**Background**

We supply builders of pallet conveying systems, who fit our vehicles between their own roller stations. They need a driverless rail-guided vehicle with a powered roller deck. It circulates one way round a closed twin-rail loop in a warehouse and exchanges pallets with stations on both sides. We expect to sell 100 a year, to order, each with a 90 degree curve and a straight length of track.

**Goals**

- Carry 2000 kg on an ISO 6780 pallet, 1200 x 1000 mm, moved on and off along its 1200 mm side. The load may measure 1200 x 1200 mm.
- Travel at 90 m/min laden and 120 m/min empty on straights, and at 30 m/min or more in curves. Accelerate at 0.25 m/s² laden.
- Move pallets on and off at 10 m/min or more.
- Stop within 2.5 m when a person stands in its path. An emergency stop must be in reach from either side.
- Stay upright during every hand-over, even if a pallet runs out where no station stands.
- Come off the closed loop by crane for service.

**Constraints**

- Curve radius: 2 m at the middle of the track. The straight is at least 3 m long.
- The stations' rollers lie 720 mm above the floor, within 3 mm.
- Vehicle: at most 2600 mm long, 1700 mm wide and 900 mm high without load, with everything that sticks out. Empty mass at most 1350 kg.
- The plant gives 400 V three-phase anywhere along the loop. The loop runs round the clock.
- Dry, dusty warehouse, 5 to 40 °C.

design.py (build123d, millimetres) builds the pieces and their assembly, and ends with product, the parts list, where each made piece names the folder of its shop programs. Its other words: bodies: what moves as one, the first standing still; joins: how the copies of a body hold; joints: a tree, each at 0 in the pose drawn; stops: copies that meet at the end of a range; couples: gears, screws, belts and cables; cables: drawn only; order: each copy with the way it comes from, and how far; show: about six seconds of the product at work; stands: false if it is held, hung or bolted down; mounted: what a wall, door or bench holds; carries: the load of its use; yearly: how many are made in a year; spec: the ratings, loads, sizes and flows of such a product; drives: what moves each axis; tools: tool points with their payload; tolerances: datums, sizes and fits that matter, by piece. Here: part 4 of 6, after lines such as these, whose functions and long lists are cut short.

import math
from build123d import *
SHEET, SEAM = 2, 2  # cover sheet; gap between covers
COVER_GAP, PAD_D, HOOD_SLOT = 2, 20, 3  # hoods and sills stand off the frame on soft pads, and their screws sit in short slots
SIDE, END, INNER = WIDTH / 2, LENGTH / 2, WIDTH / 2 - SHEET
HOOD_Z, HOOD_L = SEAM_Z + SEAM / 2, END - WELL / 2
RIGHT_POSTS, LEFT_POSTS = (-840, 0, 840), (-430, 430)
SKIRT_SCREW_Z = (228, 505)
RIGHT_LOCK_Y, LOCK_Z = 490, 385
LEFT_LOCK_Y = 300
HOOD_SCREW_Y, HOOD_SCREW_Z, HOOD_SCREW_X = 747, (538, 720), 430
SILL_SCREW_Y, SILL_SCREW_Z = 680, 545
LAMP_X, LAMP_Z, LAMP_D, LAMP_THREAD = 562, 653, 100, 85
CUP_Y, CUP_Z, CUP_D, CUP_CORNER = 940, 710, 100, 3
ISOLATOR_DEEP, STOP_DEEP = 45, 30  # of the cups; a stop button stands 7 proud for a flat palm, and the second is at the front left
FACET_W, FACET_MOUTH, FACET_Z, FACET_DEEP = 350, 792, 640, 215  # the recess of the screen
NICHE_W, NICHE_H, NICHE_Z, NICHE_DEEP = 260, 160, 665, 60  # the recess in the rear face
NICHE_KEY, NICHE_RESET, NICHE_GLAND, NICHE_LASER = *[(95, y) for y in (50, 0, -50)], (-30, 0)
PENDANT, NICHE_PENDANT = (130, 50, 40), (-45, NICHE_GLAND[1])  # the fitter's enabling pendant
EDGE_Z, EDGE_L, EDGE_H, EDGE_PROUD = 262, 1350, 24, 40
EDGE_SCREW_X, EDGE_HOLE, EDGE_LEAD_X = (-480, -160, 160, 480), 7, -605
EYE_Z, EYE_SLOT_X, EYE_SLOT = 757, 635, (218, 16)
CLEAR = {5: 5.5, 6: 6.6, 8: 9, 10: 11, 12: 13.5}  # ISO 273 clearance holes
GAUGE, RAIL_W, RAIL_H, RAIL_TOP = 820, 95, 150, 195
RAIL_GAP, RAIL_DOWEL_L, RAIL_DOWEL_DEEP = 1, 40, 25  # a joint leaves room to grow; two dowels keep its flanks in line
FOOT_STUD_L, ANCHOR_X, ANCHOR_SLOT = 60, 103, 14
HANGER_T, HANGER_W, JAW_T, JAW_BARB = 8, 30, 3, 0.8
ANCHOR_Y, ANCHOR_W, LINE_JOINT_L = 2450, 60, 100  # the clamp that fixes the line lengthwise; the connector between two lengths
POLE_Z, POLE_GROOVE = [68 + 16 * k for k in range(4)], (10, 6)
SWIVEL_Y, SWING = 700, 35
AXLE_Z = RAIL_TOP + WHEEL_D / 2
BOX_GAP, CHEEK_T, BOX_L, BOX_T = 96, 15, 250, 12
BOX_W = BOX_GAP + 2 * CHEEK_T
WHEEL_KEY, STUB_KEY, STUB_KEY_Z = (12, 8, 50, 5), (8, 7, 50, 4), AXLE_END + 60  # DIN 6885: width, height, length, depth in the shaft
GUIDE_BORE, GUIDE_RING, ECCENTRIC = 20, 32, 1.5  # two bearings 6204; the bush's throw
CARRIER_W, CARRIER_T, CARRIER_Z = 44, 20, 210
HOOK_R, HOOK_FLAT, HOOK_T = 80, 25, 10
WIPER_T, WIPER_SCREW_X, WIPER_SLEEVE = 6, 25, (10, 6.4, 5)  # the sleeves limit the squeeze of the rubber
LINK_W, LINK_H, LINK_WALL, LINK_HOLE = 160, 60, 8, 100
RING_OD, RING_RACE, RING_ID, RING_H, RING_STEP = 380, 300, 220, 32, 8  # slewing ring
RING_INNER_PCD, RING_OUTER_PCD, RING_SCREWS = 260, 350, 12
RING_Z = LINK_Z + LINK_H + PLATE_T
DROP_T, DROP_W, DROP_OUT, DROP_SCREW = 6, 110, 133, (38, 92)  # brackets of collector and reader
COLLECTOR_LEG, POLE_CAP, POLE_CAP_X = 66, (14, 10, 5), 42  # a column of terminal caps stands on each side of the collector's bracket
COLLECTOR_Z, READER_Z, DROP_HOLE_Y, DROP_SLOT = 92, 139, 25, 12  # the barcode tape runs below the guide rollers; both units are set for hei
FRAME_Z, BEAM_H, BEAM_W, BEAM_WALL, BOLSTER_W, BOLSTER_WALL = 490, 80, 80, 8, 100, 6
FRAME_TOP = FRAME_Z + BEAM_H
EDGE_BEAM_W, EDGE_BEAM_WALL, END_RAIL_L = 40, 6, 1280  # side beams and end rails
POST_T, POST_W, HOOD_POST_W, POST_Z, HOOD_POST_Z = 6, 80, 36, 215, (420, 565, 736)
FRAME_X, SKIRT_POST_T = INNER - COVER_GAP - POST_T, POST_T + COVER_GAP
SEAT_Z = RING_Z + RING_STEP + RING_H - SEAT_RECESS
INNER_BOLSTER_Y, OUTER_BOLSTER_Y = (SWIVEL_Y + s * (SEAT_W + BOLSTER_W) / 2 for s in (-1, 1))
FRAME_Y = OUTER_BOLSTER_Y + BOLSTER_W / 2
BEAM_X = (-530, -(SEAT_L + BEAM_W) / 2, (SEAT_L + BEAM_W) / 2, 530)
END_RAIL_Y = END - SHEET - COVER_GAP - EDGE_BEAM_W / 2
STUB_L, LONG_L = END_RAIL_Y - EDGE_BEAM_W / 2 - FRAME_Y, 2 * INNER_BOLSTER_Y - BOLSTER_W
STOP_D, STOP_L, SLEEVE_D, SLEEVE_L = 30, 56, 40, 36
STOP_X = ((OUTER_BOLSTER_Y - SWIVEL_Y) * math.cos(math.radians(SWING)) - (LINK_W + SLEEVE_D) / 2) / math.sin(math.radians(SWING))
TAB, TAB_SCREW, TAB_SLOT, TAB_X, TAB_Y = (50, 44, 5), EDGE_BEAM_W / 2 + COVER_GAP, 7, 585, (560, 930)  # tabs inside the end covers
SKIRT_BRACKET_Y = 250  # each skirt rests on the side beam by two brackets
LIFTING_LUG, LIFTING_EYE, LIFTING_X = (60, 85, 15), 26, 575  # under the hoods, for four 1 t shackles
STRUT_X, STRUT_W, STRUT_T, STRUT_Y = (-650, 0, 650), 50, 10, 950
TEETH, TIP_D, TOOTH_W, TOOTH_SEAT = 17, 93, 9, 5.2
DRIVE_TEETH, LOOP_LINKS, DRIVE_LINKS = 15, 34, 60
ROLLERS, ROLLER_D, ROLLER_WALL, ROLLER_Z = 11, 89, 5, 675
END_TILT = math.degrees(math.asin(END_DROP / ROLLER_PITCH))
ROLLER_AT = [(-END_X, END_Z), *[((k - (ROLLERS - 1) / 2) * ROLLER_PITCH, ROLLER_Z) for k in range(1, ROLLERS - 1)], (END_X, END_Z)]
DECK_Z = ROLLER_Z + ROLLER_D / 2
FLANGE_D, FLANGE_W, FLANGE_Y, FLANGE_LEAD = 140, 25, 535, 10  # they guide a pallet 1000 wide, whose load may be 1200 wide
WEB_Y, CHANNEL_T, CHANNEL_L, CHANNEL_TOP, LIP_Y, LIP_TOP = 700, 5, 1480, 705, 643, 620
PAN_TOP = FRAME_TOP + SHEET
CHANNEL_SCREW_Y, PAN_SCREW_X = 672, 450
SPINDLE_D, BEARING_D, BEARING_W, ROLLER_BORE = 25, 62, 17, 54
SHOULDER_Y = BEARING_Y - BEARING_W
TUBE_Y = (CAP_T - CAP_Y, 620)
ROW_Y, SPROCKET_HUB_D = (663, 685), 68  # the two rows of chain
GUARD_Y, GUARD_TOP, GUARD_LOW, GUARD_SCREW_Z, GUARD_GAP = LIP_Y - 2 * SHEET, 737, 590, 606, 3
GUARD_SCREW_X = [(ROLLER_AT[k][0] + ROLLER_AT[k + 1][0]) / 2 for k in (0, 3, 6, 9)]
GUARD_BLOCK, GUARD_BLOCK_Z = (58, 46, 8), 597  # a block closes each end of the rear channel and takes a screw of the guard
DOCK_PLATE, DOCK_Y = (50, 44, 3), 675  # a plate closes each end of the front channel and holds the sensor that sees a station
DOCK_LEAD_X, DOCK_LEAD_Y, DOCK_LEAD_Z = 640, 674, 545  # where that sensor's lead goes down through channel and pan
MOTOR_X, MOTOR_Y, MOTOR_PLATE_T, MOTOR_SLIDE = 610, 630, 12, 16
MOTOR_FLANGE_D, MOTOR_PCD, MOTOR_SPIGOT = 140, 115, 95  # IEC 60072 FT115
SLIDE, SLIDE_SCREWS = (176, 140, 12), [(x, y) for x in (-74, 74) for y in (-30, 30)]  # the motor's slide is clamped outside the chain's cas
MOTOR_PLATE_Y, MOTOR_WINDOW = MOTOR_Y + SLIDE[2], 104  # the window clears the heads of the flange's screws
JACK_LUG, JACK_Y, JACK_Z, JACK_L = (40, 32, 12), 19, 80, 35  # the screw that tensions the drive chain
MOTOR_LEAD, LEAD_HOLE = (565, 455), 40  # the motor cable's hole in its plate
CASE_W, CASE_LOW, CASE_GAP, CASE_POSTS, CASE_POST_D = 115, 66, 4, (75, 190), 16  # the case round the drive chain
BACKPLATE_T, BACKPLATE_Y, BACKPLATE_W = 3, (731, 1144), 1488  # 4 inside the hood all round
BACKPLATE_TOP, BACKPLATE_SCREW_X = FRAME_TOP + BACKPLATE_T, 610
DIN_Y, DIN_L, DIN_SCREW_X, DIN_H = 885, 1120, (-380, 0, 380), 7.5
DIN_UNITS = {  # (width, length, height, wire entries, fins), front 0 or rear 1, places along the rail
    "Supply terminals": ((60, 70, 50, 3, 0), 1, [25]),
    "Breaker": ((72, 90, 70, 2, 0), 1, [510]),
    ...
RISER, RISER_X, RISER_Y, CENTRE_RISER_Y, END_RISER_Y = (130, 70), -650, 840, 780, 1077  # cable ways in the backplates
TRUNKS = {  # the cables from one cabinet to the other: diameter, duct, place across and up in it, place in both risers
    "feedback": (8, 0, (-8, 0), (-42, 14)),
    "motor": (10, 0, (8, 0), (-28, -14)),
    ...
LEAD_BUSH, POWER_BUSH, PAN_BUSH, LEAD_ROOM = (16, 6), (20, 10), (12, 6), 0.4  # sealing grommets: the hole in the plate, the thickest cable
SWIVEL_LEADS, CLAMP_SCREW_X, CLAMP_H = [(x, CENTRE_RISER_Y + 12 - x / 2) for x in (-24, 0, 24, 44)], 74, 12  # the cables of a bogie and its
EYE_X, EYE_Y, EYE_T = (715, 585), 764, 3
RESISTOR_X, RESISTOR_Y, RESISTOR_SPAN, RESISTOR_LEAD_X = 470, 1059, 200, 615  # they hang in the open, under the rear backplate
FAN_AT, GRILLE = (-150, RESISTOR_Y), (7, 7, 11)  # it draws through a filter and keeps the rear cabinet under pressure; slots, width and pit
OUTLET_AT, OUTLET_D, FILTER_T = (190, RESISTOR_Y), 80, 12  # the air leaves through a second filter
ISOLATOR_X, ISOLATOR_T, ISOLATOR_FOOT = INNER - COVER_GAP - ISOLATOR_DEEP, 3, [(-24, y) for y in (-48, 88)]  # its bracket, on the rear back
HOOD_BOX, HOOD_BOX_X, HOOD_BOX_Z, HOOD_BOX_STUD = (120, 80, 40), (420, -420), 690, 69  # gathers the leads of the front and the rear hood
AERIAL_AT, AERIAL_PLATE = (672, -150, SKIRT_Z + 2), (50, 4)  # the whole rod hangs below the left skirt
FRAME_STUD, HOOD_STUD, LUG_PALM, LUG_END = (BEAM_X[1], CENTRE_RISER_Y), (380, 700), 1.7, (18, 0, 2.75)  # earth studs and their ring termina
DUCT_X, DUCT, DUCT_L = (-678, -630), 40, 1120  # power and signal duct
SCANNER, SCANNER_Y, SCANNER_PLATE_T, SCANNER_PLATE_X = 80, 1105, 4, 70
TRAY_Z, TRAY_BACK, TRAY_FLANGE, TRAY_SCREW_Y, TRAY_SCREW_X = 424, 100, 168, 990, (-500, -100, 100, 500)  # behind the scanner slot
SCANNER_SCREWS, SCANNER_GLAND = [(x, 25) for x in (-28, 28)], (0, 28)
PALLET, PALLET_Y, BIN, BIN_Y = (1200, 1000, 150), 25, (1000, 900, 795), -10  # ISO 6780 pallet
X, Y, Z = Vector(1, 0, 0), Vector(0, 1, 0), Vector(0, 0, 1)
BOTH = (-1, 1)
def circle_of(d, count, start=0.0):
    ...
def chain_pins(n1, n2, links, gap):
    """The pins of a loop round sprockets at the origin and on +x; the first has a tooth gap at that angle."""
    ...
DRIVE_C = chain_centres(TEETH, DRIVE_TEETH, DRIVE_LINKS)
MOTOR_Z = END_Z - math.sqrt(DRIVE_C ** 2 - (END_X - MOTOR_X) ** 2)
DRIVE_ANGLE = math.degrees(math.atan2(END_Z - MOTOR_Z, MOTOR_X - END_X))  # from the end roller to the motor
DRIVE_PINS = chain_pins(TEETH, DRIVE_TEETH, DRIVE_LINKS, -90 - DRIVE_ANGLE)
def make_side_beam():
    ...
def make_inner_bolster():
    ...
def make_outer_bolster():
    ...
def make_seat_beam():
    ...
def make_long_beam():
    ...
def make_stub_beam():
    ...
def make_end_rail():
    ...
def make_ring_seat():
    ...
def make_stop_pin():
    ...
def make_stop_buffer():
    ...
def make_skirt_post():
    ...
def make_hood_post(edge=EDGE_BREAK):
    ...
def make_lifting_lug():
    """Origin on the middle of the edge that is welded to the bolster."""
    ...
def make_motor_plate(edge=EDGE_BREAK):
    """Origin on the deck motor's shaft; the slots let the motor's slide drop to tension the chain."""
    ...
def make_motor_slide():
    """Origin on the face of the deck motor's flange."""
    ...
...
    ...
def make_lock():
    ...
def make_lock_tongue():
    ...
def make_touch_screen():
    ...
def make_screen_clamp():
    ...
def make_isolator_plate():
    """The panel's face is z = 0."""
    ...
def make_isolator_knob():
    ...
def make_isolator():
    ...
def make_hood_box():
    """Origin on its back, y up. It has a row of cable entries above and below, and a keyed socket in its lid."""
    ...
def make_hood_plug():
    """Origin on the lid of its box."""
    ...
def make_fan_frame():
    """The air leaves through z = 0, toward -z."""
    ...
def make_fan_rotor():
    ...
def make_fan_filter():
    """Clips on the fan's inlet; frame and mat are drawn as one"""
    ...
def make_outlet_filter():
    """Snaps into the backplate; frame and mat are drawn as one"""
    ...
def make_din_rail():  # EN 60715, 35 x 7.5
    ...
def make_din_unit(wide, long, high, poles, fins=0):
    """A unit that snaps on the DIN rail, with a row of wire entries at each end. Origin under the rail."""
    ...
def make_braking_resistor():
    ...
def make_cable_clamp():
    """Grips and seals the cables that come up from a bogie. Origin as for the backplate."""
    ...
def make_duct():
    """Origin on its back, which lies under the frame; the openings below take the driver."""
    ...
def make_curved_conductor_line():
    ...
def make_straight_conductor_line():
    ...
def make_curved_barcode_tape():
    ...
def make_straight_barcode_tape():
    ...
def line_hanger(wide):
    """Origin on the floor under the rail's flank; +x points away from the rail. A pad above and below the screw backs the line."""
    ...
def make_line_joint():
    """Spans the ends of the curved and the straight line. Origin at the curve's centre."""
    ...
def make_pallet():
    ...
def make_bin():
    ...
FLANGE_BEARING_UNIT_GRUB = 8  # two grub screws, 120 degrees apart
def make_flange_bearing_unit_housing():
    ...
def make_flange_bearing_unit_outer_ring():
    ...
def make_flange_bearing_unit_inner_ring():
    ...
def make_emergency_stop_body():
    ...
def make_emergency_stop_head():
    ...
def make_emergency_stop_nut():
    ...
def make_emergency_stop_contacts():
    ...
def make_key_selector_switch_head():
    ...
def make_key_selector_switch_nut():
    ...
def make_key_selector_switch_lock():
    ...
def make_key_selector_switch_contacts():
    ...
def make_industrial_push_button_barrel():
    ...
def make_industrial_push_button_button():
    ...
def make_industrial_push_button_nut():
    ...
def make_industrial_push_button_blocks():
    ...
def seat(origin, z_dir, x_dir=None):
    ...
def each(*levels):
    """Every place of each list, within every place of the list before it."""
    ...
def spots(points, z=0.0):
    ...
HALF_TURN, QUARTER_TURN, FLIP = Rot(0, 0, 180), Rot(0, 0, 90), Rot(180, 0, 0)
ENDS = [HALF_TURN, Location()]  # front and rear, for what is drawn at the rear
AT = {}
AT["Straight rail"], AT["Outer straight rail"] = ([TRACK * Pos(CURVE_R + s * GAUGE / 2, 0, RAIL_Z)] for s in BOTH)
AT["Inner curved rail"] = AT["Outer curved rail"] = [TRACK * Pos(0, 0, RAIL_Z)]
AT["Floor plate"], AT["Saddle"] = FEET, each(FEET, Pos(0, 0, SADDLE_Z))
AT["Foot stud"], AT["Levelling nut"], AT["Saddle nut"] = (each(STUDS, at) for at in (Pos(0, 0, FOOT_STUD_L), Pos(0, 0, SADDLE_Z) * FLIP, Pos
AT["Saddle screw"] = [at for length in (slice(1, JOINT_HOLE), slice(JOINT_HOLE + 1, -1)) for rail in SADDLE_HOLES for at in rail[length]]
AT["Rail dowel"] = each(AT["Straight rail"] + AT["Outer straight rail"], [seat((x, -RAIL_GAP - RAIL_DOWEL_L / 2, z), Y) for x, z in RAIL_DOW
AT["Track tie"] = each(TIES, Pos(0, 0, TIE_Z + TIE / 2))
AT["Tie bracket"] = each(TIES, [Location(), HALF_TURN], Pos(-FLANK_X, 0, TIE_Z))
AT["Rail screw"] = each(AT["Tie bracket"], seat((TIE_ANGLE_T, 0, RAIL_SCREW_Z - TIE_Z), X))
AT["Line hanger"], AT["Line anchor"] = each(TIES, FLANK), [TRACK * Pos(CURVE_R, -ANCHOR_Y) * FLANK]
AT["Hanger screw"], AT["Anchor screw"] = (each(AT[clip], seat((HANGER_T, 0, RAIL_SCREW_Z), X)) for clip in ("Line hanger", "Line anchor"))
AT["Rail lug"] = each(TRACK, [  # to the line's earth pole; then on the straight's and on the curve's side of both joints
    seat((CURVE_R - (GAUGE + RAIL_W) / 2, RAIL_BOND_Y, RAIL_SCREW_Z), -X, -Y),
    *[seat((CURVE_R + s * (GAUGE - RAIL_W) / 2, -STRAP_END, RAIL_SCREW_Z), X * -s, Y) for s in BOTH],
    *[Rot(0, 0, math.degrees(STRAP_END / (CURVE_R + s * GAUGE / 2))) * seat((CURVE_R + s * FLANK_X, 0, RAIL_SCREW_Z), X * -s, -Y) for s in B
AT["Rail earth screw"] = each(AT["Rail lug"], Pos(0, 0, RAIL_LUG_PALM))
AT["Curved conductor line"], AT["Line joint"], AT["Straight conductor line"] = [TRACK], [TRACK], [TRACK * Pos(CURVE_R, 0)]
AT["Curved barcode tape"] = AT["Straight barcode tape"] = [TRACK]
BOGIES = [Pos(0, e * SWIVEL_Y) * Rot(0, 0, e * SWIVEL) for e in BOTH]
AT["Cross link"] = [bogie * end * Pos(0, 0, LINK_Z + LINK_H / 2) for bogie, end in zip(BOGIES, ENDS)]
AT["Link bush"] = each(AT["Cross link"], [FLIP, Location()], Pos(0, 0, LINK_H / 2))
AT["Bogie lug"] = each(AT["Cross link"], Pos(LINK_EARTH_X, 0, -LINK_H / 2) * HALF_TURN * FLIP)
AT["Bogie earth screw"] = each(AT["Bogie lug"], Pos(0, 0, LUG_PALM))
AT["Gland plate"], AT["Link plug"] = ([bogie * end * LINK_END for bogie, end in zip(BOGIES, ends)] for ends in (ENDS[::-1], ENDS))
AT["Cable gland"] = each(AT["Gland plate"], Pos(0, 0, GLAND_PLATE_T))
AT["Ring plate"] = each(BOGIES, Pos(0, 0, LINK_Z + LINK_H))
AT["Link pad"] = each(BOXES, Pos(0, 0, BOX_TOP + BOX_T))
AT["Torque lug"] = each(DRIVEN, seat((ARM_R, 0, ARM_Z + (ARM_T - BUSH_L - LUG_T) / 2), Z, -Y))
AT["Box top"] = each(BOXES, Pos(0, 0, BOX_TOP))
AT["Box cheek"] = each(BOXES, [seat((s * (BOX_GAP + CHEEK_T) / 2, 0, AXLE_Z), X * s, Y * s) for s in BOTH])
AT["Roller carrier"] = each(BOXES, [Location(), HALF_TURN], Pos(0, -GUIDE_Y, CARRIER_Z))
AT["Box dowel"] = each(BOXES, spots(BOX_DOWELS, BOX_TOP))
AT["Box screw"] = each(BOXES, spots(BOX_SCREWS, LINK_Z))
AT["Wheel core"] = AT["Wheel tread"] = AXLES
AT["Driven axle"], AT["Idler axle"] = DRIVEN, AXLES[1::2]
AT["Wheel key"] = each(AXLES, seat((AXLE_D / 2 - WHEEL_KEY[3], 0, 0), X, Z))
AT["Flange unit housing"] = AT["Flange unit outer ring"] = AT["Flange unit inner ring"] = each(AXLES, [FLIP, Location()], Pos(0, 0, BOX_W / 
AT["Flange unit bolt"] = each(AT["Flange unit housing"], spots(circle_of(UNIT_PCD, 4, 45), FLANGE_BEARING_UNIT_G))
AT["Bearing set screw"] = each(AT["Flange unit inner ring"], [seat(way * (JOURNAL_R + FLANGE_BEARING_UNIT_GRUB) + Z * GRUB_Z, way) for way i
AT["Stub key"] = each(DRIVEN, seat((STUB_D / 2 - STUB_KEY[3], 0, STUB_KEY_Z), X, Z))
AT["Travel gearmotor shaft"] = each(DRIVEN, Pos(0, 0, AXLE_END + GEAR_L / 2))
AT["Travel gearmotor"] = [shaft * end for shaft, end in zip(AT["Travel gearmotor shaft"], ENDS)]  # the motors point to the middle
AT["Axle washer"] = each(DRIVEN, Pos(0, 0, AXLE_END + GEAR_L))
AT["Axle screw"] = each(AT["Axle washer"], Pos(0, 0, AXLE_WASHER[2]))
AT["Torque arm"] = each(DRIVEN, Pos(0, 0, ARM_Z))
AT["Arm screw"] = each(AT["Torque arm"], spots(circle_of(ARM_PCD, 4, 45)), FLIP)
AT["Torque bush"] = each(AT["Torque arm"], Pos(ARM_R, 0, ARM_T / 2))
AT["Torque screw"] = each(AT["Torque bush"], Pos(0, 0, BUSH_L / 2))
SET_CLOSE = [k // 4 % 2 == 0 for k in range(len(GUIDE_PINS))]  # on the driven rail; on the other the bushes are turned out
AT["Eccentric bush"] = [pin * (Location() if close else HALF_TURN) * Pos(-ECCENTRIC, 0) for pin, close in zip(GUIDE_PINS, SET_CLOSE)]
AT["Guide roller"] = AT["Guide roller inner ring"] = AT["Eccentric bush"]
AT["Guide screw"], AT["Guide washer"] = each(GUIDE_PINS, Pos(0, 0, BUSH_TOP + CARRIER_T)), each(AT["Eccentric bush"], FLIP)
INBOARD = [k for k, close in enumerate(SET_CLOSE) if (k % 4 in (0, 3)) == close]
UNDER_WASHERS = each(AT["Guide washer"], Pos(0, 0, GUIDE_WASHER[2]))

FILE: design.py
AT["Washer screw"] = [at for k, at in enumerate(UNDER_WASHERS) if k not in INBOARD]
AT["Lift hook"] = [UNDER_WASHERS[k] * (Location() if SET_CLOSE[k] else HALF_TURN) for k in INBOARD]
AT["Hook screw"] = each(AT["Lift hook"], Pos(0, 0, HOOK_T))
AT["Rail wiper"] = each([AT["Roller carrier"][k] for k in (0, 2, 5, 7)], seat((0, -CARRIER_W / 2, CARRIER_T / 2), -Y, X))
AT["Wiper sleeve"] = each(AT["Rail wiper"], [Pos(s * WIPER_SCREW_X, 0) for s in BOTH])
AT["Wiper strip"] = each(AT["Rail wiper"], Pos(0, 0, WIPER_SLEEVE[2]))
AT["Wiper screw"] = each(AT["Wiper sleeve"], Pos(0, 0, WIPER_SLEEVE[2] + SHEET))
AT["Slewing inner ring"] = each(BOGIES, Pos(0, 0, RING_Z))
AT["Inner ring screw"] = each(AT["Ring plate"], spots(circle_of(RING_INNER_PCD, RING_SCREWS, 15)), FLIP)  # both rings are screwed from below
OUTBOARD = Pos((GAUGE + BOX_W) / 2, 0, AXLE_Z)
AT["Reader bracket"], AT["Collector bracket"] = [BOGIES[0] * OUTBOARD], [BOGIES[1] * HALF_TURN * OUTBOARD]
AT["Bracket screw"] = each(AT["Reader bracket"] + AT["Collector bracket"], [seat((DROP_T, s * DROP_SCREW[0], DROP_SCREW[1]), X) for s in BOTH])
AT["Barcode reader"] = each(AT["Reader bracket"], seat((DROP_OUT, 0, READER_Z - AXLE_Z), -X, -Y))
AT["Collector"] = AT["Collector head"] = each(AT["Collector bracket"], seat((DROP_OUT, 0, COLLECTOR_Z - AXLE_Z), -X, -Y))
AT["Collector shoes"] = each(AT["Collector"], [Pos(0, z - COLLECTOR_Z) for z in POLE_Z])
AT["Collector cap"] = each(AT["Collector shoes"], [Pos(s * POLE_CAP_X, 0) for s in BOTH])
AT["Unit screw"] = each(AT["Barcode reader"] + AT["Collector"], FLIP, [Pos(s * DROP_HOLE_Y, 0, DROP_T) for s in BOTH])

# Frame
BEAM_Z = FRAME_Z + BEAM_H / 2
AT["Side beam"] = [Pos(s * (FRAME_X - EDGE_BEAM_W / 2), 0, FRAME_Z - BEAM_H / 2) * QUARTER_TURN for s in BOTH]
AT["Inner bolster"] = [Pos(0, e * INNER_BOLSTER_Y, BEAM_Z) for e in BOTH]
AT["Outer bolster"] = each(ENDS, Pos(0, OUTER_BOLSTER_Y, BEAM_Z))
AT["Seat beam"] = each(ENDS, [Pos(x, SWIVEL_Y, BEAM_Z) for x in BEAM_X], QUARTER_TURN)
AT["Long beam"] = [Pos(x, 0, BEAM_Z) * QUARTER_TURN for x in BEAM_X]
AT["Stub beam"] = each(ENDS, [Pos(x, FRAME_Y + STUB_L / 2, BEAM_Z) for x in BEAM_X[1:3]], QUARTER_TURN)
AT["End rail"] = each(ENDS[::-1], Pos(0, -END_RAIL_Y, BEAM_Z))
AT["Ring seat"] = each(ENDS, Pos(0, SWIVEL_Y, SEAT_Z))
AT["Slewing outer ring"] = each(ENDS, Pos(0, SWIVEL_Y, RING_Z))
AT["Outer ring screw"] = each(AT["Slewing outer ring"], spots(circle_of(RING_OUTER_PCD, RING_SCREWS, 15), RING_STEP), FLIP)
AT["Stop pin"] = AT["Stop buffer"] = each(ENDS, [Pos(s * STOP_X, OUTER_BOLSTER_Y, FRAME_Z - STOP_L) for s in BOTH])
AT["Skirt post"] = [seat((s * (FRAME_X + SKIRT_POST_T / 2), y, POST_Z), X * s, Y * s) for s, ys in zip(BOTH, (RIGHT_POSTS, LEFT_POSTS)) for y in ys]
AT["Hood post"] = each(ENDS, [seat((s * (FRAME_X + POST_T / 2), HOOD_SCREW_Y, HOOD_POST_Z[0]), X, Y) for s in BOTH])
AT["Lifting lug"] = each(ENDS, [seat((s * LIFTING_X, OUTER_BOLSTER_Y, FRAME_TOP), X, Y) for s in BOTH])
AT["Motor plate"] = [seat((MOTOR_X, MOTOR_PLATE_Y + MOTOR_PLATE_T / 2, MOTOR_Z), -Y, X)]
AT["Jack lug"] = [Pos(MOTOR_X, MOTOR_PLATE_Y - JACK_Y, MOTOR_Z + JACK_Z)]
AT["Jack screw"], AT["Jack nut"] = (each(AT["Jack lug"], Pos(0, 0, z)) for z in (MOTOR_FLANGE_D / 2 + JACK_L - JACK_Z, JACK_LUG[2]))
AT["Bumper strut"] = each(ENDS, [seat((x, STRUT_Y, FRAME_Z), X, Y) for x in STRUT_X])
AT["Bumper bar"] = each(ENDS[::-1], seat((0, -BUMPER_Y, EDGE_Z), -Y, X))
AT["Beam plug"] = [beam * seat(X * s * half, X * s, Y) for name, half in (("Side beam", FRAME_Y), ("End rail", END_RAIL_L / 2)) for beam in AT[name] for s in BOTH]

# Deck: the rollers from right to left, z to the rear
SPINDLES = [seat((x, 0, z), Y, X) for x, z in ROLLER_AT]
TUBES = [at * Rot(0, 0, 90 if k % 2 else -90) for k, at in enumerate(SPINDLES)]  # half a chain pitch from one to the next
SPROCKET_PIN = max(DRIVE_PINS, key=lambda pin: pin.X)
AT["Deck pan"] = [Pos(0, 0, FRAME_TOP)]
AT["Pan screw"] = each(ENDS, [Pos(s * PAN_SCREW_X, INNER_BOLSTER_Y, PAN_TOP) for s in BOTH])
AT["Sill screw"] = [seat((s * SIDE, e * SILL_SCREW_Y, SILL_SCREW_Z), X * s) for s in BOTH for e in BOTH]
AT["Deck channel"] = each(ENDS, Pos(0, WEB_Y, PAN_TOP))
AT["Channel screw"] = each(ENDS, [Pos(x, CHANNEL_SCREW_Y, PAN_TOP + CHANNEL_T) for x in BEAM_X])
AT["Roller tube"], AT["Roller spindle"], AT["Distance tube"] = TUBES, SPINDLES, SPINDLES
AT["Roller cap"] = each(TUBES, Pos(0, 0, TUBE_Y[0]) * FLIP)
AT["Twin sprocket"] = each(TUBES, Pos(0, 0, TUBE_Y[1]))
AT["Guide flange"] = each(TUBES[::2], [FLIP, Location()], Pos(0, 0, FLANGE_Y))
AT["Roller bearing outer ring"] = AT["Roller bearing inner ring"] = each(SPINDLES, [FLIP, Location()], Pos(0, 0, SHOULDER_Y))

AT["Roller spacer"] = each(AT["Roller bearing inner ring"], Pos(0, 0, BEARING_W))
AT["Spindle screw"] = each(SPINDLES, [FLIP, Location()], Pos(0, 0, WEB_Y + CHANNEL_T))
LOOPS = [at * (Pos(0, 0, ROW_Y[0]) * FLIP if k % 2 else Pos(0, 0, ROW_Y[1])) for k, at in enumerate(SPINDLES[:-1])]
AT["Chain loop"], AT["End chain loop"] = LOOPS[1:-1], each([LOOPS[0], LOOPS[-1]], Rot(0, 0, -END_TILT))
AT["Drive chain"] = [SPINDLES[-1] * Pos(0, 0, ROW_Y[1]) * Rot(0, 0, DRIVE_ANGLE)]
AT["Deck gearmotor"] = AT["Motor slide"] = [seat((MOTOR_X, MOTOR_Y, MOTOR_Z), Y, X)]
AT["Motor screw"] = each(AT["Motor slide"], spots(circle_of(MOTOR_PCD, 4, 45), SLIDE[2]))
AT["Slide washer"] = each(AT["Motor slide"], spots(SLIDE_SCREWS, SLIDE[2] + MOTOR_PLATE_T))
AT["Slide screw"] = each(AT["Slide washer"], Pos(0, 0, 1.6))
AT["Deck gearmotor shaft"] = each(AT["Deck gearmotor"], Rot(0, 0, DRIVE_ANGLE + math.degrees(math.atan2(SPROCKET_PIN.Y, SPROCKET_PIN.X - DRIVE_C))))
AT["Drive key"] = each(AT["Deck gearmotor shaft"], seat((DRIVE_BORE / 2 - DRIVE_KEY[3], 0, DRIVE_KEY_Z), X, Z))
AT["Drive sprocket"] = each(AT["Deck gearmotor shaft"], Pos(0, 0, ROW_Y[1] - MOTOR_Y) * FLIP)
AT["Sprocket set screw"] = each(AT["Drive sprocket"], [seat(way * (r + 12) + Z * 15, way) for way, r in ((X, DRIVE_BORE / 2 + DRIVE_KEY[1] - DRIVE_KEY[3]), (Y, DRIVE_BORE / 2))])
AT["Chain case"] = [seat((MOTOR_X, WEB_Y, MOTOR_Z), Y, X) * Rot(0, 0, DRIVE_ANGLE + 90)]
AT["Case post"] = each(AT["Chain case"], [Pos(0, y) for y in CASE_POSTS])
AT["Case screw"] = each(AT["Case post"], Pos(0, 0, SHEET))
AT["Guard comb"] = each([HALF_TURN, HALF_TURN * Pos(0, CHANNEL_T + SHEET), Location()], seat((0, LIP_Y, ROLLER_Z), -Y, X))
AT["Chain guard"] = [Pos(0, GUARD_Y, GUARD_TOP)]
AT["Guard block"] = [seat((s * CHANNEL_L / 2, DOCK_Y, GUARD_BLOCK_Z), X * s, Y * s) for s in BOTH]
AT["Guard screw"] = [seat((x, GUARD_Y, GUARD_SCREW_Z), -Y) for x in GUARD_SCREW_X] + each(AT["Guard block"], Pos(0, 0, GUARD_BLOCK[2] + SHEET))
AT["Dock plate"] = AT["Dock sensor"] = AT["Dock nut"] = [seat((s * CHANNEL_L / 2, -DOCK_Y, PAN_TOP + CHANNEL_T + DOCK_PLATE[1] / 2), X * s, Y * s) for s in BOTH]
AT["Pan bush"] = [Pos(s * DOCK_LEAD_X, -DOCK_LEAD_Y, PAN_TOP) for s in BOTH]
AT["Pallet"], AT["Bin"] = [Pos(0, PALLET_Y, DECK_Z)], [Pos(0, BIN_Y, DECK_Z + PALLET[2])]

# Covers
FRONT, REAR = FACES = each(ENDS[::-1], Pos(0, -END))
OUTWARD = seat((0, 0, 0), -Y, X)  # on a cover: x along it, y up, z out of it
AT["Front cover"] = AT["Front hood wall"] = AT["Front hood top"] = [FRONT]
AT["Rear cover"] = AT["Rear hood wall"] = AT["Rear hood top"] = [REAR]
TABS = [[face * Pos(s * TAB_X, SHEET, FRAME_Z) for s in BOTH]
        + [Pos(s * INNER, e * y, FRAME_Z - BEAM_H) * Rot(0, 0, s * 90) for s, y in ((-1, TAB_Y[1]), (1, TAB_Y[1]), (1, TAB_Y[0]))] for e, face in zip(BOTH, FACES)]
AT["Cover tab"] = TABS[0] + TABS[1]
AT["Tab screw"] = [tab * Pos(0, TAB_SCREW + (POST_T if k > 1 else 0), -TAB[2]) * FLIP for tabs in TABS for k, tab in enumerate(tabs)]
AT["Safety edge"] = [FRONT * OUTWARD * Pos(0, EDGE_Z)]
AT["Edge screw"] = each(AT["Safety edge"], [Pos(x, 0, -SHEET) for x in EDGE_SCREW_X], FLIP)
AT["Right skirt"], AT["Left skirt"] = RIGHT, LEFT = [[Pos(s * SIDE, 0) * Rot(0, 0, s * 90)] for s in BOTH]
AT["Skirt bracket"] = each(RIGHT + LEFT, [Pos(s * SKIRT_BRACKET_Y, SHEET, FRAME_Z) for s in BOTH])
AT["Skirt screw"] = [at for side, ys in ((RIGHT, RIGHT_POSTS), (LEFT, LEFT_POSTS)) for at in each(side, OUTWARD, [Pos(y, z) for y in ys for z in SKIRT_SCREW_Z])]
AT["Lock"] = AT["Lock tongue"] = AT["Lock nut"] = [at for side, y in ((RIGHT, RIGHT_LOCK_Y), (LEFT, LEFT_LOCK_Y)) for at in each(side, OUTWARD, [Pos(s * y, LOCK_Z) for s in BOTH])]
AT["Hood screw"] = each(FACES, [OUTWARD * Pos(s * HOOD_SCREW_X, HOOD_SCREW_Z[0]) for s in BOTH]
                        + [seat((s * SIDE, END - HOOD_SCREW_Y, z), X * s) for s in BOTH for z in HOOD_SCREW_Z])
AT["Cover pad"] = each(AT["Hood screw"] + AT["Sill screw"], Pos(0, 0, -SHEET - COVER_GAP))
AT["Hood box"] = [face * seat((x, SHEET, HOOD_BOX_Z), Y, -X) for face, x in zip(FACES, HOOD_BOX_X)]
AT["Hood plug"] = each(AT["Hood box"], Pos(0, 0, HOOD_BOX[2]))
AT["Box stud"], AT["Box nut"] = (each(AT["Hood box"], [Pos(s * HOOD_BOX_STUD, 0, z) for s in BOTH]) for z in (0, 3))
AT["Lamp"] = AT["Lamp nut"] = each(FACES, OUTWARD, [Pos(s * LAMP_X, LAMP_Z) for s in BOTH])
AT["Screen facet"] = AT["Touch screen"] = AT["Screen clamp"] = [FRONT * seat(Z * FACET_Z + FACET_UP / 2, X.cross(FACET_UP), X)]
SIDE_NORMALS = [Vector(s * FACET_NORMAL.X, FACET_NORMAL.Y, FACET_NORMAL.Z) for s in BOTH]
AT["Side facet"] = [FRONT * seat(Vector(s * FACET_W / 2, 0, FACET_Z) - n * SHEET / 2, n * -s, FACET_UP) for s, n in zip(BOTH, SIDE_NORMALS)]
AT["Niche"] = [REAR * OUTWARD * Pos(0, NICHE_Z, -SHEET - NICHE_DEEP)]
AT["Panel key switch head"] = AT["Panel key switch lock"] = AT["Panel key switch contacts"] = AT["Panel key switch nut"] = each(AT["Niche"], Pos(*NICHE_KEY))
AT["Reset switch"] = AT["Reset button"] = AT["Reset contacts"] = AT["Reset nut"] = each(AT["Niche"], Pos(*NICHE_RESET))
AT["Laser sensor"] = AT["Laser nut"] = each(AT["Niche"], Pos(*NICHE_LASER))
AT["Pendant"], AT["Pendant gland"] = each(AT["Niche"], Pos(*NICHE_PENDANT)), each(AT["Niche"], Pos(*NICHE_GLAND))
AT["Gland nut"] = AT["Pendant gland"]
AT["Eye window"] = each(FACES, [seat((s * EYE_SLOT_X, HOOD_L - SHEET, EYE_Z), -Y, X) for s in BOTH])
AT["Stop cup"] = each(ENDS, seat((STOP_DEEP - INNER, CUP_Y, CUP_Z), -X, -Y))  # front left and rear right: one is in reach from each side and each end
AT["Isolator cup"] = AT["Cup seal"] = [seat((ISOLATOR_X, CUP_Y, CUP_Z), X, Y)]
AT["Emergency stop"] = AT["Emergency stop head"] = AT["Emergency stop contacts"] = AT["Emergency stop nut"] = AT["Stop cup"]
AT["Isolator"] = AT["Isolator plate"] = AT["Isolator knob"] = AT["Isolator cup"]
AT["Isolator screw"] = each(AT["Isolator"], spots(ISOLATOR_SCREWS, 3.5))
AT["Isolator bracket"] = [Pos(ISOLATOR_X - SHEET, CUP_Y, BACKPLATE_TOP)]
AT["Isolator foot screw"] = each(AT["Isolator bracket"], spots(ISOLATOR_FOOT, ISOLATOR_T))

# Electrics
BACKPLATES = each(ENDS, Pos(0, 0, FRAME_TOP))
AT["Front backplate"], AT["Backplate"], AT["Hood seal"] = BACKPLATES[:1], BACKPLATES[1:], each(BACKPLATES, Pos(0, 0, BACKPLATE_T))
AT["Backplate screw"] = each(ENDS, [Pos(s * BACKPLATE_SCREW_X, y, BACKPLATE_TOP) for s in BOTH for y in (OUTER_BOLSTER_Y, END_RAIL_Y)])
AT["Backplate nut"], AT["Isolator nut"] = each(BACKPLATES, spots(BACKPLATE_NUTS), FLIP), each(spots(ISOLATOR_NUTS, FRAME_TOP), FLIP)
AT["Resistor nut"] = spots(RESISTOR_NUTS, BACKPLATE_TOP)
AT["Riser bush"] = [Pos(RISER_X, e * RISER_Y, BACKPLATE_TOP) for e in BOTH]
AT["Motor bush"] = [seat((MOTOR_LEAD[0], MOTOR_PLATE_Y + MOTOR_PLATE_T, MOTOR_LEAD[1]), Y)]
AT["Lead bush"], AT["Power bush"] = spots(FRONT_LEADS + REAR_LEADS, BACKPLATE_TOP), spots(DECK_LEADS.values(), BACKPLATE_TOP)
AT["Fan frame"] = AT["Fan rotor"] = [Pos(*FAN_AT, FRAME_TOP) * FLIP]
AT["Fan filter"], AT["Outlet filter"] = each(AT["Fan frame"], Pos(0, 0, FAN_T)), [Pos(*OUTLET_AT, BACKPLATE_TOP)]
AT["Fan screw"] = spots(FAN_SCREWS, BACKPLATE_TOP)
AT["DIN rail"] = each(ENDS, Pos(0, DIN_Y, BACKPLATE_TOP))
AT["DIN screw"] = each(AT["DIN rail"], [Pos(x, 0, 1) for x in DIN_SCREW_X])
for name, (_, end, xs) in DIN_UNITS.items():
    AT[name] = each(AT["DIN rail"][end], [Pos(x, 0) for x in xs])
AT["Cable clamp"] = each(ENDS, Pos(0, 0, BACKPLATE_TOP))
AT["Clamp screw"] = each(AT["Cable clamp"], [Pos(s * CLAMP_SCREW_X, CENTRE_RISER_Y, CLAMP_H) for s in BOTH])
AT["Frame stud"], AT["Hood stud"] = each(ENDS, Pos(*FRAME_STUD, FRAME_TOP)), each(FACES, seat((HOOD_STUD[0], HOOD_L, HOOD_STUD[1]), -Y, -X))
AT["Earth washer"] = each(AT["Frame stud"], Pos(0, 0, BACKPLATE_T))
AT["Earth lug"] = each(AT["Earth washer"], Pos(0, 0, 1.6), [Location(), Pos(0, 0, LUG_PALM) * HALF_TURN]) + each(AT["Hood stud"], Pos(0, 0, SHEET))
AT["Earth nut"] = each([AT["Earth lug"][k] for k in (1, 3, 4, 5)], Pos(0, 0, LUG_PALM))
AT["Braking resistor"] = [Pos(s * RESISTOR_X, RESISTOR_Y, FRAME_TOP) * FLIP for s in BOTH]
AT["Resistor screw"] = each(AT["Braking resistor"], [Pos(s * RESISTOR_SPAN / 2, 0, 3) for s in BOTH])
AT["Aerial plate"] = [Pos(*AERIAL_AT)]
AT["Aerial"] = AT["Aerial nut"] = each(AT["Aerial plate"], FLIP)
AT["Eye bracket"] = each(ENDS, [Pos(s * sum(EYE_X) / 2, EYE_Y, BACKPLATE_TOP) for s in BOTH])
AT["Eye screw"] = each(AT["Eye bracket"], spots(EYE_FOOT, EYE_T))
AT["Photo-eye"] = AT["Eye nut"] = [end * seat(Vector(s * x, EYE_Y, BACKPLATE_TOP) + EYE_SPOT, EYE_AIM, X) for end, x in zip(ENDS, EYE_X) for s in BOTH]
AT["Duct"] = [Pos(x, 0, FRAME_Z) for x in DUCT_X]
AT["Duct screw"] = each(AT["Duct"], [Pos(0, e * INNER_BOLSTER_Y, -2) for e in BOTH], FLIP)
AT["Scanner"] = AT["Scanner plate"] = [Pos(0, -SCANNER_Y, FRAME_Z - SCANNER_PLATE_T)]
AT["Scanner screw"] = each(AT["Scanner plate"], spots(SCANNER_SCREWS, SCANNER_PLATE_T))
AT["Scanner tray"] = [FRONT]
AT["Tray screw"] = [Pos(x, -TRAY_SCREW_Y, FRAME_Z - SHEET) * FLIP for x in TRAY_SCREW_X]
AT["Scanner plate screw"] = [Pos(s * SCANNER_PLATE_X, -END_RAIL_Y, FRAME_Z - SCANNER_PLATE_T) * FLIP for s in BOTH]


def placed(name, part):
    return [at * part for at in AT[name]]


if __name__ == "__main__":
    assembly = Compound(children=[
        *placed("Straight rail", make_straight_rail()),  # Straight rail
        *placed("Outer straight rail", make_outer_straight_rail()),  # Outer straight rail
        *placed("Inner curved rail", make_inner_curved_rail()),  # Inner curved rail
        *placed("Outer curved rail", make_outer_curved_rail()),  # Outer curved rail
        *placed("Floor plate", make_floor_plate()),  # Floor plate
        *placed("Saddle", make_saddle()),  # Saddle
        *placed("Foot stud", make_rod(12, FOOT_STUD_L)),  # Foot stud
        *placed("Levelling nut", make_nut(12)),  # Levelling nut
        *placed("Saddle nut", make_nut(12)),  # Saddle nut
        *placed("Saddle screw", make_hexagon_bolt(10, 25)),  # Saddle screw
        *placed("Rail dowel", make_dowel(RAIL_DOWEL_L)),  # Rail dowel
        *placed("Track tie", make_track_tie()),  # Track tie
        *placed("Tie bracket", make_tie_bracket()),  # Tie bracket
        *placed("Rail screw", make_cap_screw(8, 16)),  # Rail screw
        *placed("Line hanger", line_hanger(HANGER_W)),  # Line hanger
        *placed("Hanger screw", make_cap_screw(8, 20)),  # Hanger screw
        *placed("Line anchor", line_hanger(ANCHOR_W)),  # Line anchor
        *placed("Anchor screw", make_cap_screw(8, 20)),  # Anchor screw
        *placed("Line joint", make_line_joint()),  # Line joint
        *placed("Rail lug", make_rail_lug()),  # Rail lug
        *placed("Rail earth screw", make_cap_screw(6, 12)),  # Rail earth screw
        *placed("Curved conductor line", make_curved_conductor_line()),  # Curved conductor line
        *placed("Straight conductor line", make_straight_conductor_line()),  # Straight conductor line
        *placed("Curved barcode tape", make_curved_barcode_tape()),  # Curved barcode tape
        *placed("Straight barcode tape", make_straight_barcode_tape()),  # Straight barcode tape
        *placed("Cross link", make_cross_link()),  # Cross link
        *placed("Link bush", make_cable_bush(LINK_HOLE, LINK_HOLE, LINK_WALL)),  # Link bush
        *placed("Bogie lug", make_earth_lug()),  # Bogie lug
        *placed("Bogie earth screw", make_cap_screw(6, 12)),  # Bogie earth screw
        *placed("Gland plate", make_gland_plate()),  # Gland plate
        *placed("Link plug", make_tube_plug(LINK_W, LINK_H, LINK_WALL)),  # Link plug
        *placed("Cable gland", make_cable_gland()),  # Cable gland
        *placed("Ring plate", make_ring_plate()),  # Ring plate
        *placed("Link pad", make_link_pad()),  # Link pad
        *placed("Torque lug", make_torque_lug()),  # Torque lug
        *placed("Box top", make_box_top()),  # Box top
        *placed("Box cheek", make_box_cheek()),  # Box cheek
        *placed("Roller carrier", make_roller_carrier()),  # Roller carrier
        *placed("Box dowel", make_dowel(2 * BOX_T)),  # Box dowel
        *placed("Box screw", make_cap_screw(12, 25)),  # Box screw
        *placed("Wheel core", make_wheel_core()),  # Wheel core
        *placed("Wheel tread", make_wheel_tread()),  # Wheel tread
        *placed("Driven axle", make_driven_axle()),  # Driven axle
        *placed("Idler axle", make_idler_axle()),  # Idler axle
        *placed("Wheel key", make_key(*WHEEL_KEY)),  # Wheel key
        *placed("Flange unit housing", make_flange_bearing_unit_housing()),  # Flange unit housing
        *placed("Flange unit outer ring", make_flange_bearing_unit_outer_ring()),  # Flange unit outer ring
        *placed("Flange unit inner ring", make_flange_bearing_unit_inner_ring()),  # Flange unit inner ring
        *placed("Flange unit bolt", make_hexagon_bolt(12, 25)),  # Flange unit bolt
        *placed("Bearing set screw", make_set_screw(FLANGE_BEARING_UNIT_GRUB, FLANGE_BEARING_UNIT_GRUB)),  # Bearing set screw
        *placed("Stub key", make_key(*STUB_KEY)),  # Stub key
        *placed("Travel gearmotor shaft", make_travel_gearmotor_shaft()),  # Travel gearmotor shaft
        *placed("Travel gearmotor", make_travel_gearmotor()),  # Travel gearmotor
        *placed("Axle washer", make_axle_washer()),  # Axle washer
        *placed("Axle screw", make_cap_screw(12, 35)),  # Axle screw
        *placed("Torque arm", make_torque_arm()),  # Torque arm
        *placed("Arm screw", make_cap_screw(8, 20)),  # Arm screw
        *placed("Torque bush", make_torque_bush()),  # Torque bush
        *placed("Torque screw", make_cap_screw(12, 50)),  # Torque screw
        *placed("Eccentric bush", make_eccentric_bush()),  # Eccentric bush
        *placed("Guide roller", make_guide_roller()),  # Guide roller
        *placed("Guide roller inner ring", ring(28.6, GUIDE_BORE, GUIDE_RING)),  # Guide roller inner ring
        *placed("Guide washer", make_guide_washer()),  # Guide washer
        *placed("Guide screw", make_flange_bolt(35)),  # Guide screw
        *placed("Washer screw", make_hexagon_bolt(10, 25)),  # Washer screw
        *placed("Lift hook", make_lift_hook()),  # Lift hook
        *placed("Hook screw", make_hook_screw(35)),  # Hook screw
        *placed("Rail wiper", make_rail_wiper()),  # Rail wiper
        *placed("Wiper sleeve", ring(*WIPER_SLEEVE)),  # Wiper sleeve
        *placed("Wiper strip", make_wiper_strip()),  # Wiper strip
        *placed("Wiper screw", make_button_screw(6, 16)),  # Wiper screw
        *placed("Slewing inner ring", make_slewing_inner_ring()),  # Slewing inner ring
        *placed("Inner ring screw", make_cap_screw(12, 35)),  # Inner ring screw
        *placed("Reader bracket", make_reader_bracket()),  # Reader bracket
        *placed("Collector bracket", make_collector_bracket()),  # Collector bracket
        *placed("Bracket screw", make_cap_screw(8, 16)),  # Bracket screw
        *placed("Barcode reader", make_barcode_reader()),  # Barcode reader
        *placed("Collector", make_collector()),  # Collector
        *placed("Collector cap", make_collector_cap()),  # Collector cap
        *placed("Collector head", make_collector_head()),  # Collector head
        *placed("Collector shoes", make_collector_shoes()),  # Collector shoes
        *placed("Unit screw", make_button_screw(6, 16)),  # Unit screw
        *placed("Side beam", make_side_beam()),  # Side beam
        *placed("Inner bolster", make_inner_bolster()),  # Inner bolster
        *placed("Outer bolster", make_outer_bolster()),  # Outer bolster
        *placed("Seat beam", make_seat_beam()),  # Seat beam
        *placed("Long beam", make_long_beam()),  # Long beam
        *placed("Stub beam", make_stub_beam()),  # Stub beam
        *placed("End rail", make_end_rail()),  # End rail
        *placed("Ring seat", make_ring_seat()),  # Ring seat
        *placed("Slewing outer ring", make_slewing_outer_ring()),  # Slewing outer ring
        *placed("Outer ring screw", make_cap_screw(12, 50)),  # Outer ring screw
        *placed("Stop pin", make_stop_pin()),  # Stop pin
        *placed("Stop buffer", make_stop_buffer()),  # Stop buffer
        *placed("Skirt post", make_skirt_post()),  # Skirt post
        *placed("Hood post", make_hood_post()),  # Hood post
        *placed("Lifting lug", make_lifting_lug()),  # Lifting lug
        *placed("Motor plate", make_motor_plate()),  # Motor plate

        *placed("Jack lug", make_jack_lug()),  # Jack lug
        *placed("Jack screw", make_set_screw(8, JACK_L)),  # Jack screw
        *placed("Jack nut", make_nut(8)),  # Jack nut
        *placed("Bumper strut", make_bumper_strut()),  # Bumper strut
        *placed("Bumper bar", make_bumper_bar()),  # Bumper bar
        *placed("Beam plug", make_tube_plug(EDGE_BEAM_W, BEAM_H, EDGE_BEAM_WALL)),  # Beam plug
        *placed("Deck pan", make_deck_pan()),  # Deck pan
        *placed("Pan screw", make_button_screw(6, 10)),  # Pan screw
        *placed("Sill screw", make_button_screw(6, 12)),  # Sill screw
        *placed("Deck channel", make_deck_channel()),  # Deck channel
        *placed("Channel screw", make_cap_screw(8, 16)),  # Channel screw
        *placed("Roller tube", make_roller_tube()),  # Roller tube
        *placed("Roller spindle", make_roller_spindle()),  # Roller spindle
        *placed("Distance tube", make_distance_tube()),  # Distance tube
        *placed("Roller cap", make_roller_cap()),  # Roller cap
        *placed("Twin sprocket", make_twin_sprocket()),  # Twin sprocket
        *placed("Guide flange", make_guide_flange()),  # Guide flange
        *placed("Roller bearing outer ring", ring(BEARING_D, 37.2, BEARING_W)),  # Roller bearing outer ring
        *placed("Roller bearing inner ring", ring(36.6, SPINDLE_D, BEARING_W)),  # Roller bearing inner ring
        *placed("Roller spacer", make_roller_spacer()),  # Roller spacer
        *placed("Spindle screw", make_flange_bolt(25)),  # Spindle screw
        *placed("Chain loop", make_chain(chain_pins(TEETH, TEETH, LOOP_LINKS, -90))),  # Chain loop
        *placed("End chain loop", make_chain(chain_pins(TEETH, TEETH, LOOP_LINKS, END_TILT - 90))),  # End chain loop
        *placed("Drive chain", make_chain(DRIVE_PINS)),  # Drive chain
        *placed("Deck gearmotor", make_deck_gearmotor()),  # Deck gearmotor
        *placed("Motor slide", make_motor_slide()),  # Motor slide
        *placed("Slide washer", ring(16, 8.4, 1.6)),  # Slide washer
        *placed("Slide screw", make_cap_screw(8, 25)),  # Slide screw
        *placed("Motor screw", make_cap_screw(8, 25)),  # Motor screw
        *placed("Deck gearmotor shaft", make_deck_gearmotor_shaft()),  # Deck gearmotor shaft
        *placed("Drive key", make_key(*DRIVE_KEY)),  # Drive key
        *placed("Drive sprocket", make_drive_sprocket()),  # Drive sprocket
        *placed("Sprocket set screw", make_set_screw(6, 12)),  # Sprocket set screw
        *placed("Chain case", make_chain_case()),  # Chain case
        *placed("Case post", make_case_post()),  # Case post
        *placed("Case screw", make_button_screw(6, 10)),  # Case screw
        *placed("Guard comb", make_guard_comb()),  # Guard comb
        *placed("Guard block", make_guard_block()),  # Guard block
        *placed("Dock plate", make_dock_plate()),  # Dock plate
        *placed("Dock sensor", barrel(*DOCK_SENSOR)),  # Dock sensor
        *placed("Dock nut", make_panel_nut(DOCK_SENSOR[2], 24, 4, DOCK_PLATE[2])),  # Dock nut
        *placed("Pan bush", make_grommet(*PAN_BUSH, SHEET)),  # Pan bush
        *placed("Chain guard", make_chain_guard()),  # Chain guard
        *placed("Guard screw", make_button_screw(5, 10)),  # Guard screw
        *placed("Pallet", make_pallet()),  # Pallet
        *placed("Bin", make_bin()),  # Bin
        *placed("Front cover", make_front_cover()),  # Front cover
        *placed("Front hood wall", make_front_hood_wall()),  # Front hood wall
        *placed("Front hood top", make_front_hood_top()),  # Front hood top
        *placed("Rear cover", make_rear_cover()),  # Rear cover
        *placed("Rear hood wall", make_rear_hood_wall()),  # Rear hood wall
        *placed("Rear hood top", make_rear_hood_top()),  # Rear hood top
        *placed("Cover tab", make_cover_tab()),  # Cover tab
        *placed("Tab screw", make_cap_screw(6, 12)),  # Tab screw
        *placed("Safety edge", make_safety_edge()),  # Safety edge
        *placed("Edge screw", make_button_screw(5, 12)),  # Edge screw
        *placed("Right skirt", make_right_skirt()),  # Right skirt
        *placed("Left skirt", make_left_skirt()),  # Left skirt
        *placed("Skirt bracket", make_skirt_bracket()),  # Skirt bracket
        *placed("Skirt screw", make_button_screw(6, 10)),  # Skirt screw
        *placed("Lock", make_lock()),  # Lock
        *placed("Lock tongue", make_lock_tongue()),  # Lock tongue
        *placed("Lock nut", make_panel_nut(LOCK[2], 27, 3, SHEET)),  # Lock nut
        *placed("Hood screw", make_button_screw(6, 12)),  # Hood screw
        *placed("Cover pad", ring(PAD_D, CLEAR[6], COVER_GAP)),  # Cover pad
        *placed("Hood box", make_hood_box()),  # Hood box
        *placed("Hood plug", make_hood_plug()),  # Hood plug
        *placed("Box stud", make_weld_stud()),  # Box stud
        *placed("Box nut", make_earth_nut()),  # Box nut
        *placed("Lamp", barrel(*LAMP)),  # Lamp
        *placed("Lamp nut", make_panel_nut(LAMP_THREAD, 94, 8, SHEET)),  # Lamp nut
        *placed("Screen facet", make_screen_facet()),  # Screen facet
        *placed("Touch screen", make_touch_screen()),  # Touch screen
        *placed("Screen clamp", make_screen_clamp()),  # Screen clamp
        *placed("Side facet", make_side_facet()),  # Side facet
        *placed("Niche", make_niche()),  # Niche
        *placed("Panel key switch head", make_key_selector_switch_head()),  # Panel key switch head
        *placed("Panel key switch lock", make_key_selector_switch_lock()),  # Panel key switch lock
        *placed("Panel key switch contacts", make_key_selector_switch_contacts()),  # Panel key switch contacts
        *placed("Panel key switch nut", make_key_selector_switch_nut()),  # Panel key switch nut
        *placed("Reset switch", make_industrial_push_button_barrel()),  # Reset switch
        *placed("Reset button", make_industrial_push_button_button()),  # Reset button
        *placed("Reset contacts", make_industrial_push_button_blocks()),  # Reset contacts
        *placed("Reset nut", make_industrial_push_button_nut()),  # Reset nut
        *placed("Laser sensor", barrel(*LASER)),  # Laser sensor
        *placed("Laser nut", make_panel_nut(LASER[2], 36, 5, SHEET)),  # Laser nut
        *placed("Pendant", make_pendant()),  # Pendant
        *placed("Pendant gland", make_cable_gland()),  # Pendant gland
        *placed("Gland nut", make_panel_nut(16, 22, 4, SHEET)),  # Gland nut
        *placed("Eye window", make_eye_window()),  # Eye window
        *placed("Stop cup", make_stop_cup()),  # Stop cup
        *placed("Isolator cup", make_isolator_cup()),  # Isolator cup
        *placed("Cup seal", make_cup_seal()),  # Cup seal
        *placed("Emergency stop", make_emergency_stop_body()),  # Emergency stop
        *placed("Emergency stop head", make_emergency_stop_head()),  # Emergency stop head
        *placed("Emergency stop contacts", make_emergency_stop_contacts()),  # Emergency stop contacts
        *placed("Emergency stop nut", make_emergency_stop_nut()),  # Emergency stop nut
        *placed("Isolator", make_isolator()),  # Isolator
        *placed("Isolator plate", make_isolator_plate()),  # Isolator plate
        *placed("Isolator knob", make_isolator_knob()),  # Isolator knob
        *placed("Isolator screw", make_button_screw(4, 16)),  # Isolator screw
        *placed("Isolator bracket", make_isolator_bracket()),  # Isolator bracket
        *placed("Isolator foot screw", make_button_screw(5, 10)),  # Isolator foot screw
        *placed("Isolator nut", make_clinch_nut()),  # Isolator nut
        *placed("Front backplate", make_front_backplate()),  # Front backplate
        *placed("Backplate", make_backplate()),  # Backplate
        *placed("Hood seal", make_hood_seal()),  # Hood seal
        *placed("Backplate screw", make_button_screw(6, 10)),  # Backplate screw
        *placed("Backplate nut", make_clinch_nut()),  # Backplate nut
        *placed("Resistor nut", make_clinch_nut()),  # Resistor nut
        *placed("Riser bush", make_cable_bush(*RISER, BACKPLATE_T, [(d, place) for d, _, _, place in TRUNKS.values()])),  # Riser bush
        *placed("Motor bush", make_cable_bush(LEAD_HOLE, LEAD_HOLE, MOTOR_PLATE_T)),  # Motor bush
        *placed("Lead bush", make_grommet(*LEAD_BUSH, BACKPLATE_T)),  # Lead bush
        *placed("Power bush", make_grommet(*POWER_BUSH, BACKPLATE_T)),  # Power bush
        *placed("Fan frame", make_fan_frame()),  # Fan frame
        *placed("Fan rotor", make_fan_rotor()),  # Fan rotor
        *placed("Fan filter", make_fan_filter()),  # Fan filter
        *placed("Outlet filter", make_outlet_filter()),  # Outlet filter
        *placed("Fan screw", make_fan_screw()),  # Fan screw
        *placed("DIN rail", make_din_rail()),  # DIN rail
        *placed("DIN screw", make_button_screw(5, 10)),  # DIN screw
        *placed("Supply terminals", make_din_unit(*DIN_UNITS["Supply terminals"][0])),  # Supply terminals
        *placed("Breaker", make_din_unit(*DIN_UNITS["Breaker"][0])),  # Breaker
        *placed("Contactor", make_din_unit(*DIN_UNITS["Contactor"][0])),  # Contactor
        *placed("Distribution block", make_din_unit(*DIN_UNITS["Distribution block"][0])),  # Distribution block
        *placed("Deck inverter", make_din_unit(*DIN_UNITS["Deck inverter"][0])),  # Deck inverter
        *placed("Stop relay", make_din_unit(*DIN_UNITS["Stop relay"][0])),  # Stop relay
        *placed("Deck relay", make_din_unit(*DIN_UNITS["Deck relay"][0])),  # Deck relay
        *placed("Travel inverter", make_din_unit(*DIN_UNITS["Travel inverter"][0])),  # Travel inverter
        *placed("Power supply", make_din_unit(*DIN_UNITS["Power supply"][0])),  # Power supply
        *placed("Rear terminals", make_din_unit(*DIN_UNITS["Rear terminals"][0])),  # Rear terminals
        *placed("Front terminals", make_din_unit(*DIN_UNITS["Front terminals"][0])),  # Front terminals
        *placed("Safety relay", make_din_unit(*DIN_UNITS["Safety relay"][0])),  # Safety relay
        *placed("PLC", make_din_unit(*DIN_UNITS["PLC"][0])),  # PLC
        *placed("Ethernet switch", make_din_unit(*DIN_UNITS["Ethernet switch"][0])),  # Ethernet switch
        *placed("Radio client", make_din_unit(*DIN_UNITS["Radio client"][0])),  # Radio client
        *placed("Cable clamp", make_cable_clamp()),  # Cable clamp
        *placed("Clamp screw", make_cap_screw(5, 20)),  # Clamp screw
        *placed("Frame stud", make_weld_stud()),  # Frame stud
        *placed("Hood stud", make_hood_stud()),  # Hood stud
        *placed("Earth washer", ring(12, 6.4, 1.6)),  # Earth washer
        *placed("Earth lug", make_earth_lug()),  # Earth lug
        *placed("Earth nut", make_earth_nut()),  # Earth nut
        *placed("Braking resistor", make_braking_resistor()),  # Braking resistor
        *placed("Resistor screw", make_button_screw(5, 10)),  # Resistor screw
        *placed("Aerial plate", make_aerial_plate()),  # Aerial plate
        *placed("Aerial", barrel(*AERIAL)),  # Aerial
        *placed("Aerial nut", make_panel_nut(AERIAL[2], 17, 4, AERIAL_PLATE[1])),  # Aerial nut
        *placed("Eye bracket", make_eye_bracket()),  # Eye bracket
        *placed("Eye screw", make_button_screw(5, 10)),  # Eye screw
        *placed("Photo-eye", barrel(*EYE)),  # Photo-eye
        *placed("Eye nut", make_panel_nut(EYE[2], 24, 4, EYE_T)),  # Eye nut
        *placed("Duct", make_duct()),  # Duct
        *placed("Duct screw", make_button_screw(6, 10)),  # Duct screw
        *placed("Scanner", make_scanner()),  # Scanner
        *placed("Scanner plate", make_scanner_plate()),  # Scanner plate
        *placed("Scanner screw", make_button_screw(6, 12)),  # Scanner screw
        *placed("Scanner tray", make_scanner_tray()),  # Scanner tray
        *placed("Tray screw", make_button_screw(6, 10)),  # Tray screw
        *placed("Scanner plate screw", make_cap_screw(6, 12)),  # Scanner plate screw
    ])


# ---------------------------------------------------------------- pieces

S235, S355, DC01, C45, ALUMINIUM = "mild steel S235", "structural steel S355", "steel DC01", "steel C45", "aluminium 6063-T6"
PALE, DARK, ZINC, BRIGHT = "#c9c9c6 paint", "#4b4f54 paint", "zinc steel", "bright steel"
MADE = [  # material, finish, pieces
    (S235, DARK, "Side beam, Inner bolster, Outer bolster, Seat beam, Long beam, Stub beam, End rail, Stop pin, Skirt post, Hood post, Motor plate, Ring seat"),
    (S355, DARK, "Cross link"),
    (S235, DARK, "Ring plate, Link pad, Torque lug, Box top, Box cheek, Roller carrier, Torque arm, Reader bracket, "
                 "Scanner plate, Motor slide, Jack lug, Bumper strut, Bumper bar, Aerial plate, Gland plate, Case post, Floor plate, Lifting lug"),
    (S235, PALE, "Deck channel, Guard block, Dock plate, Cover tab, Skirt bracket, Collector bracket"),
    (DC01, PALE, "Deck pan, Chain guard, Guard comb, Chain case, Front cover, Rear cover, Right skirt, Left skirt, Front hood wall, Rear hood wall, Front hood top, Rear hood top, "
                 "Screen facet, Side facet, Niche"),
    (DC01, "#222325 paint", "Isolator cup, Stop cup, Scanner tray"),
    (S235, ZINC, "Roller tube, Roller cap, Saddle, Lift hook"),
    (C45, ZINC, "Twin sprocket"),
    ("cast steel", ZINC, "Guide flange"),
    (C45, BRIGHT, "Driven axle, Idler axle, Eccentric bush, Roller spindle, Axle washer, Guide washer"),
    (S235, BRIGHT, "Roller spacer, Distance tube"),
    ("galvanised steel DX51D", ZINC, "Front backplate, Backplate, Eye bracket, Isolator bracket, Wiper strip"),
    ("rubber NBR", "black rubber", "Stop buffer, Rail wiper"),
    ("acrylic", "clear", "Eye window"),
    (ALUMINIUM, "aluminium", "Straight rail, Outer straight rail, Inner curved rail, Outer curved rail, Track tie, Tie bracket"),
]
